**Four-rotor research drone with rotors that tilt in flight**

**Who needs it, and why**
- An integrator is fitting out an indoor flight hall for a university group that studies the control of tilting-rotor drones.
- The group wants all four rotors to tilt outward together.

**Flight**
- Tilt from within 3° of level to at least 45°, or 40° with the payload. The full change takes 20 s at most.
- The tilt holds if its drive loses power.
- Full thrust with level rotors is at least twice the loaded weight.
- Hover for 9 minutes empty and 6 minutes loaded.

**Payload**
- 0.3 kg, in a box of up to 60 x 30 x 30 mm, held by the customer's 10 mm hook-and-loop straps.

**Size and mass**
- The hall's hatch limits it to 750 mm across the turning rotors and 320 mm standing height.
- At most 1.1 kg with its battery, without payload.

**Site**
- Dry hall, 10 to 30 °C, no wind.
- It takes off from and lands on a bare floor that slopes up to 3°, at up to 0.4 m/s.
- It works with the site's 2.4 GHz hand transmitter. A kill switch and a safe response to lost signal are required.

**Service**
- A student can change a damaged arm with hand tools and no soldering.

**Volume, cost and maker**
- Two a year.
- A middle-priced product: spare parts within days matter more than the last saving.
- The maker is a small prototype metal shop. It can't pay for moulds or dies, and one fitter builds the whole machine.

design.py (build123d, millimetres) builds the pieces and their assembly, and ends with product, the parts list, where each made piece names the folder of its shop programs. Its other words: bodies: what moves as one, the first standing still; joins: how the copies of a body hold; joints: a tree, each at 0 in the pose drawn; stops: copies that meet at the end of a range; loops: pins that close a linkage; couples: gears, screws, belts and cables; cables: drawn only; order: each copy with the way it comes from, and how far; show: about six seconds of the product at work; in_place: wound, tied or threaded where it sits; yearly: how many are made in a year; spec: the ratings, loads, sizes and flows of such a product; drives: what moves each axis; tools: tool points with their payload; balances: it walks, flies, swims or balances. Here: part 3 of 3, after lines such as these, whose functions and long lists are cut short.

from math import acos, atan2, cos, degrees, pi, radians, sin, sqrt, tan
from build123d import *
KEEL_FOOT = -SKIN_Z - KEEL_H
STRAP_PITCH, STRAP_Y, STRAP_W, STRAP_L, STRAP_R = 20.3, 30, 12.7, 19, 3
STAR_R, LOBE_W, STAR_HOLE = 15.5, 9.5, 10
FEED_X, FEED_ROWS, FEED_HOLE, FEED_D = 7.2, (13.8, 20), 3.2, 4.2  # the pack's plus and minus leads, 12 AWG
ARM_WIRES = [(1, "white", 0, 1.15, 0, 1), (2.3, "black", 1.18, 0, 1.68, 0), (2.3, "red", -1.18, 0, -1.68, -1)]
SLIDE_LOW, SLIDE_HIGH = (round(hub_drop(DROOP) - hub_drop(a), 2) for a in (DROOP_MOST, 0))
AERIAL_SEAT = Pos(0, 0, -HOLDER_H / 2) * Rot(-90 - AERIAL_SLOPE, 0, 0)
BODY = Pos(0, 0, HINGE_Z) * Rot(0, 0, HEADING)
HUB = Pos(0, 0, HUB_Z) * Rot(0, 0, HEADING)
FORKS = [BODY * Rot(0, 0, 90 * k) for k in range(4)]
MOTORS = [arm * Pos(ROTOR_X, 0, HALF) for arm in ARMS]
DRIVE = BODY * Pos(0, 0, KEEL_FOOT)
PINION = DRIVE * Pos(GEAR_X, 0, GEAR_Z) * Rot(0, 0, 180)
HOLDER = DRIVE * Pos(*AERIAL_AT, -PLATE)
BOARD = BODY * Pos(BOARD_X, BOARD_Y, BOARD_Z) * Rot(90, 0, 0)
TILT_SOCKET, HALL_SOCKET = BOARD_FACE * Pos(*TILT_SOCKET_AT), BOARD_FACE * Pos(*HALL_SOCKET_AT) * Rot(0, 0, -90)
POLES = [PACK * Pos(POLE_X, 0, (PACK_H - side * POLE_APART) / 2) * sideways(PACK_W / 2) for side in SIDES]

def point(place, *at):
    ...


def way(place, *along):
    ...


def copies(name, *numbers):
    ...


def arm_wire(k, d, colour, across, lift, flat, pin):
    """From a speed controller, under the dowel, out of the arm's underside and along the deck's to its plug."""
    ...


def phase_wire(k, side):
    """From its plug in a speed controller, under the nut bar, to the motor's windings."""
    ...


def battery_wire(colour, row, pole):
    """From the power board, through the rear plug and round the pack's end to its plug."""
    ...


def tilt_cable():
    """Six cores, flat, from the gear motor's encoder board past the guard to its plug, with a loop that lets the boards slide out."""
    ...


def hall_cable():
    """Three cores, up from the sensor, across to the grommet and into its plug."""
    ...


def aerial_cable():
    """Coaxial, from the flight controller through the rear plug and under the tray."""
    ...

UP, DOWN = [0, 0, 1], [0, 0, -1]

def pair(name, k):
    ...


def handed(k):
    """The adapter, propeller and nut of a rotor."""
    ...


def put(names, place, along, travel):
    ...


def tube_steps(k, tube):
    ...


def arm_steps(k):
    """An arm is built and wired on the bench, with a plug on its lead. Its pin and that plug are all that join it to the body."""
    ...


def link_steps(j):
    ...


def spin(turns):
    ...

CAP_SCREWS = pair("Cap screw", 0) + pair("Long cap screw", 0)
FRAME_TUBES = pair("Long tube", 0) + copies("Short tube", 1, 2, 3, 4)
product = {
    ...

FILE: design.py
    # Battery rail: 2S pack, 7.4 V, 3.3 Ah, good for 165 A, by two 12 AWG leads to the power board. It gives 14 A in level hover (11 minutes),
    #   21 A with the payload (7.5 minutes), 38 A with the payload at 45 degrees, and 80 A at full thrust. Pulling either plug stops every drive.
    #   The pack unstraps with the arms at any angle, and is charged outside, on a balancing charger.
    #   Rotor motors: a 20 A fuse and an MR30 socket on the board for each arm, red and black 18 AWG and a white throttle wire to the arm's
    #     30 A sensorless speed controller, which its shunt holds to 20 A, and three plugged phase wires. No brake, no encoder.
    #   The speed controllers' cut-off is off: the flight controller reads the pack, warns at 3.5 V a cell and lands at 3.3.
    # Control rail: 7.4 V, 1 A, from the battery rail through a 1.5 A resettable fuse on the power board.
    #   Tilt motor: DRV8847 on the power board, pulsed to 7 V at most and limited to 0.5 A; two cores of the flat cable.
    #   Flight controller: 0.14 A through the stack header, with its own regulator; radio kill switch and signal-loss failsafe; a coaxial lead to the aerial.
    # Sensor rail: 3.3 V, 20 mA, from the power board's regulator.
    #   Tilt encoder: four cores of the flat cable. Hall sensor (homes the level end, from which the encoder counts): a three-core lead with a plug.
    #   Both are read by the flight controller through the stack header.
    "cables": [
        *[battery_wire(*wire) for wire in zip(("red", "black"), FEED_ROWS, POLES)], tilt_cable(), hall_cable(), aerial_cable(),
        *[arm_wire(k, *wire) for k in range(4) for wire in ARM_WIRES],
        *[phase_wire(k, side) for k in range(4) for side in (-1, 0, 1)],
    ],
    "order": [
        {"put": ["Lower plate-1"]},
        *[step for k, tube in enumerate(FRAME_TUBES) for step in tube_steps(k, tube)],
        *[put(pair("Tube spacer", k), fork, (1, 0, 0), 18) for k, fork in enumerate(FORKS)],
        put("Hall sensor-1", BODY, UP, 10),
        {"group": "block", "steps": [{"put": ["Centre block-1"]}, put("Nut bush-1", BODY, DOWN, 12)]},
        put("@block", BODY, UP, 20),
        put("Top plate-1", BODY, UP, 30),
        put(copies("Frame screw", *range(1, 9)), BODY, UP, 25),
        put(copies("Frame nut", *range(1, 9)), BODY, DOWN, 10),
        put(pair("Lead hook", 0), BODY, DOWN, 5),
        put("Keel-1", BODY, DOWN, 10),
        put(copies("Keel screw", 1, 2, 3, 4), BODY, UP, 20),
        put("Drop grommet-1", BODY, UP, 8),
        {"group": "tilt drive", "steps": [
            {"put": ["Drive cap-1"]},
            put("Cap bush-1", DRIVE, UP, 6),
            put(["Housing washer-2", "Shaft washer-2"], DRIVE, DOWN, 8),
            put(["Tilt motor-1", "Tilt motor shaft-1"], DRIVE, UP, 15),
            put(pair("Tilt motor screw", 0), DRIVE, DOWN, 12),
            put("Pinion-1", DRIVE, DOWN, 10),
            put("Pinion set screw-1", PINION, (1, 0, 0), 10),
            {"group": "spindle", "steps": [{"put": ["Drive tube-1"]}, put("Nut gear-1", DRIVE, DOWN, 10)]},
            put("@spindle", DRIVE, DOWN, 55),
            {"group": "drive base", "steps": [{"put": ["Drive base-1"]}, put(["Housing washer-1", "Shaft washer-1"], DRIVE, UP, 10)]},
            put("@drive base", DRIVE, DOWN, 12),
            put(CAP_SCREWS, DRIVE, UP, 12),
            put("Tube guard-1", DRIVE, UP, 40),
            put("Lead nut-1", DRIVE, UP, 8),
            {"group": "tray", "steps": [
                {"put": ["Tray-1"]},
                put("Guide sleeve-1", DRIVE, UP, 26),
                put("Aerial holder-1", DRIVE, DOWN, 5),
                put("Aerial-1", HOLDER * AERIAL_SEAT, UP, 14)]},
            put("@tray", DRIVE, DOWN, 10),
            put(copies("Base screw", 1, 2, 3, 4), DRIVE, DOWN, 12)]},
        put("@tilt drive", DRIVE, DOWN, 90),
        put(copies("Tray screw", 1, 2, 3, 4), DRIVE, DOWN, 10),
        # Later on, with the five plugs in the keel's notch pulled and the arms level, the boards slide out of the keel's rear end.
        {"group": "boards", "steps": [
            {"put": ["Power board-1"]},
            put([*copies("Arm socket", 1, 2, 3, 4), "Tilt socket-1", "Hall socket-1", "Stack header-1"], BOARD, UP, 10),
            put(copies("Standoff", 1, 2, 3, 4), BOARD, UP, 10),
            put(copies("Board post", 1, 2, 3, 4), BOARD, DOWN, 10),
            put("Flight controller-1", BOARD, UP, 10),
            put(copies("Controller screw", 1, 2, 3, 4), BOARD, UP, 8),
            put("Tilt plug-1", TILT_SOCKET, (-1, 0, 0), 8)]},
        put("@boards", BODY, (1, 0, 0), 60),
        put(copies("Post screw", 1, 2, 3, 4), BOARD, DOWN, 10),
        {"put": ["Hall plug-1"], "path": [way(HALL_SOCKET, -3.2, 0, 0), way(BODY, 0, -12, 0)]},
        put("Rear plug-1", BODY, (1, 0, 0), 5),
        put("Keel plug-1", BODY, (-1, 0, 0), 5),
        put(pair("Battery pad", 0), BODY, (0, 1, 0), 5),
        *[step for k in range(4) for step in arm_steps(k)],
        # The rod goes in from below, thread first: its smooth part does not pass the nut.
        put("Centre rod-1", BODY, DOWN, 190),
        {"group": "hub", "steps": [{"put": ["Hub-1"]}, put(copies("Foot", 1, 2, 3, 4), HUB, DOWN, 5)]},
        put("@hub", BODY, DOWN, 15),
        put("Hub set screw-1", HUB, (sqrt(0.5), sqrt(0.5), 0), 15),
        put("Rod cap-1", BODY, UP, 15),
        *[step for j in range(8) for step in link_steps(j)],
        {"put": ["Battery-1"], "path": [way(BODY, 0, 6, 0), way(BODY, 90, 0, 0)]},
        *[{"put": [name], "in_place": "threaded"} for name in pair("Battery strap", 0)],
        put(["Plus plug-1", "Minus plug-1"], BODY, (0, 1, 0), 16),
        *[put(name, MOTORS[k], UP, 25) for k in range(4) for name in (handed(k)[1], f"Propeller washer-{k + 1}", handed(k)[2])],
    ],
    "show": [
        {"move": {"slide": SLIDE_HIGH}, "seconds": 1.5},
        {"move": spin(4), "seconds": 1, "steady": True},
        {"move": {"slide": SLIDE_HIGH / 2, **spin(8)}, "seconds": 1, "steady": True},
        {"move": {"slide": SLIDE_HIGH, **spin(12)}, "seconds": 1, "steady": True},
        {"move": {"slide": 0}, "seconds": 1.5},
    ],
    "spec": {"grams": 850, "volts": 7.4,
             "loads": [{"joint": "slide", "newtons": 70}, {"on": "Hub-1", "newtons": 300, "way": UP, "at": point(HUB)},
                       {"on": "Tray-1", "newtons": 9, "way": DOWN, "at": point(BODY, 0, -STRAP_Y - STRAP_L / 2 - 2, KEEL_FOOT)},
                       *[{"on": f"Motor plate-{k + 1}", "newtons": 7, "way": way(motor, *UP), "at": point(motor, 0, STAR_HOLE / 2 + 1, 0)} for k, motor in enumerate(MOTORS)]]},
}
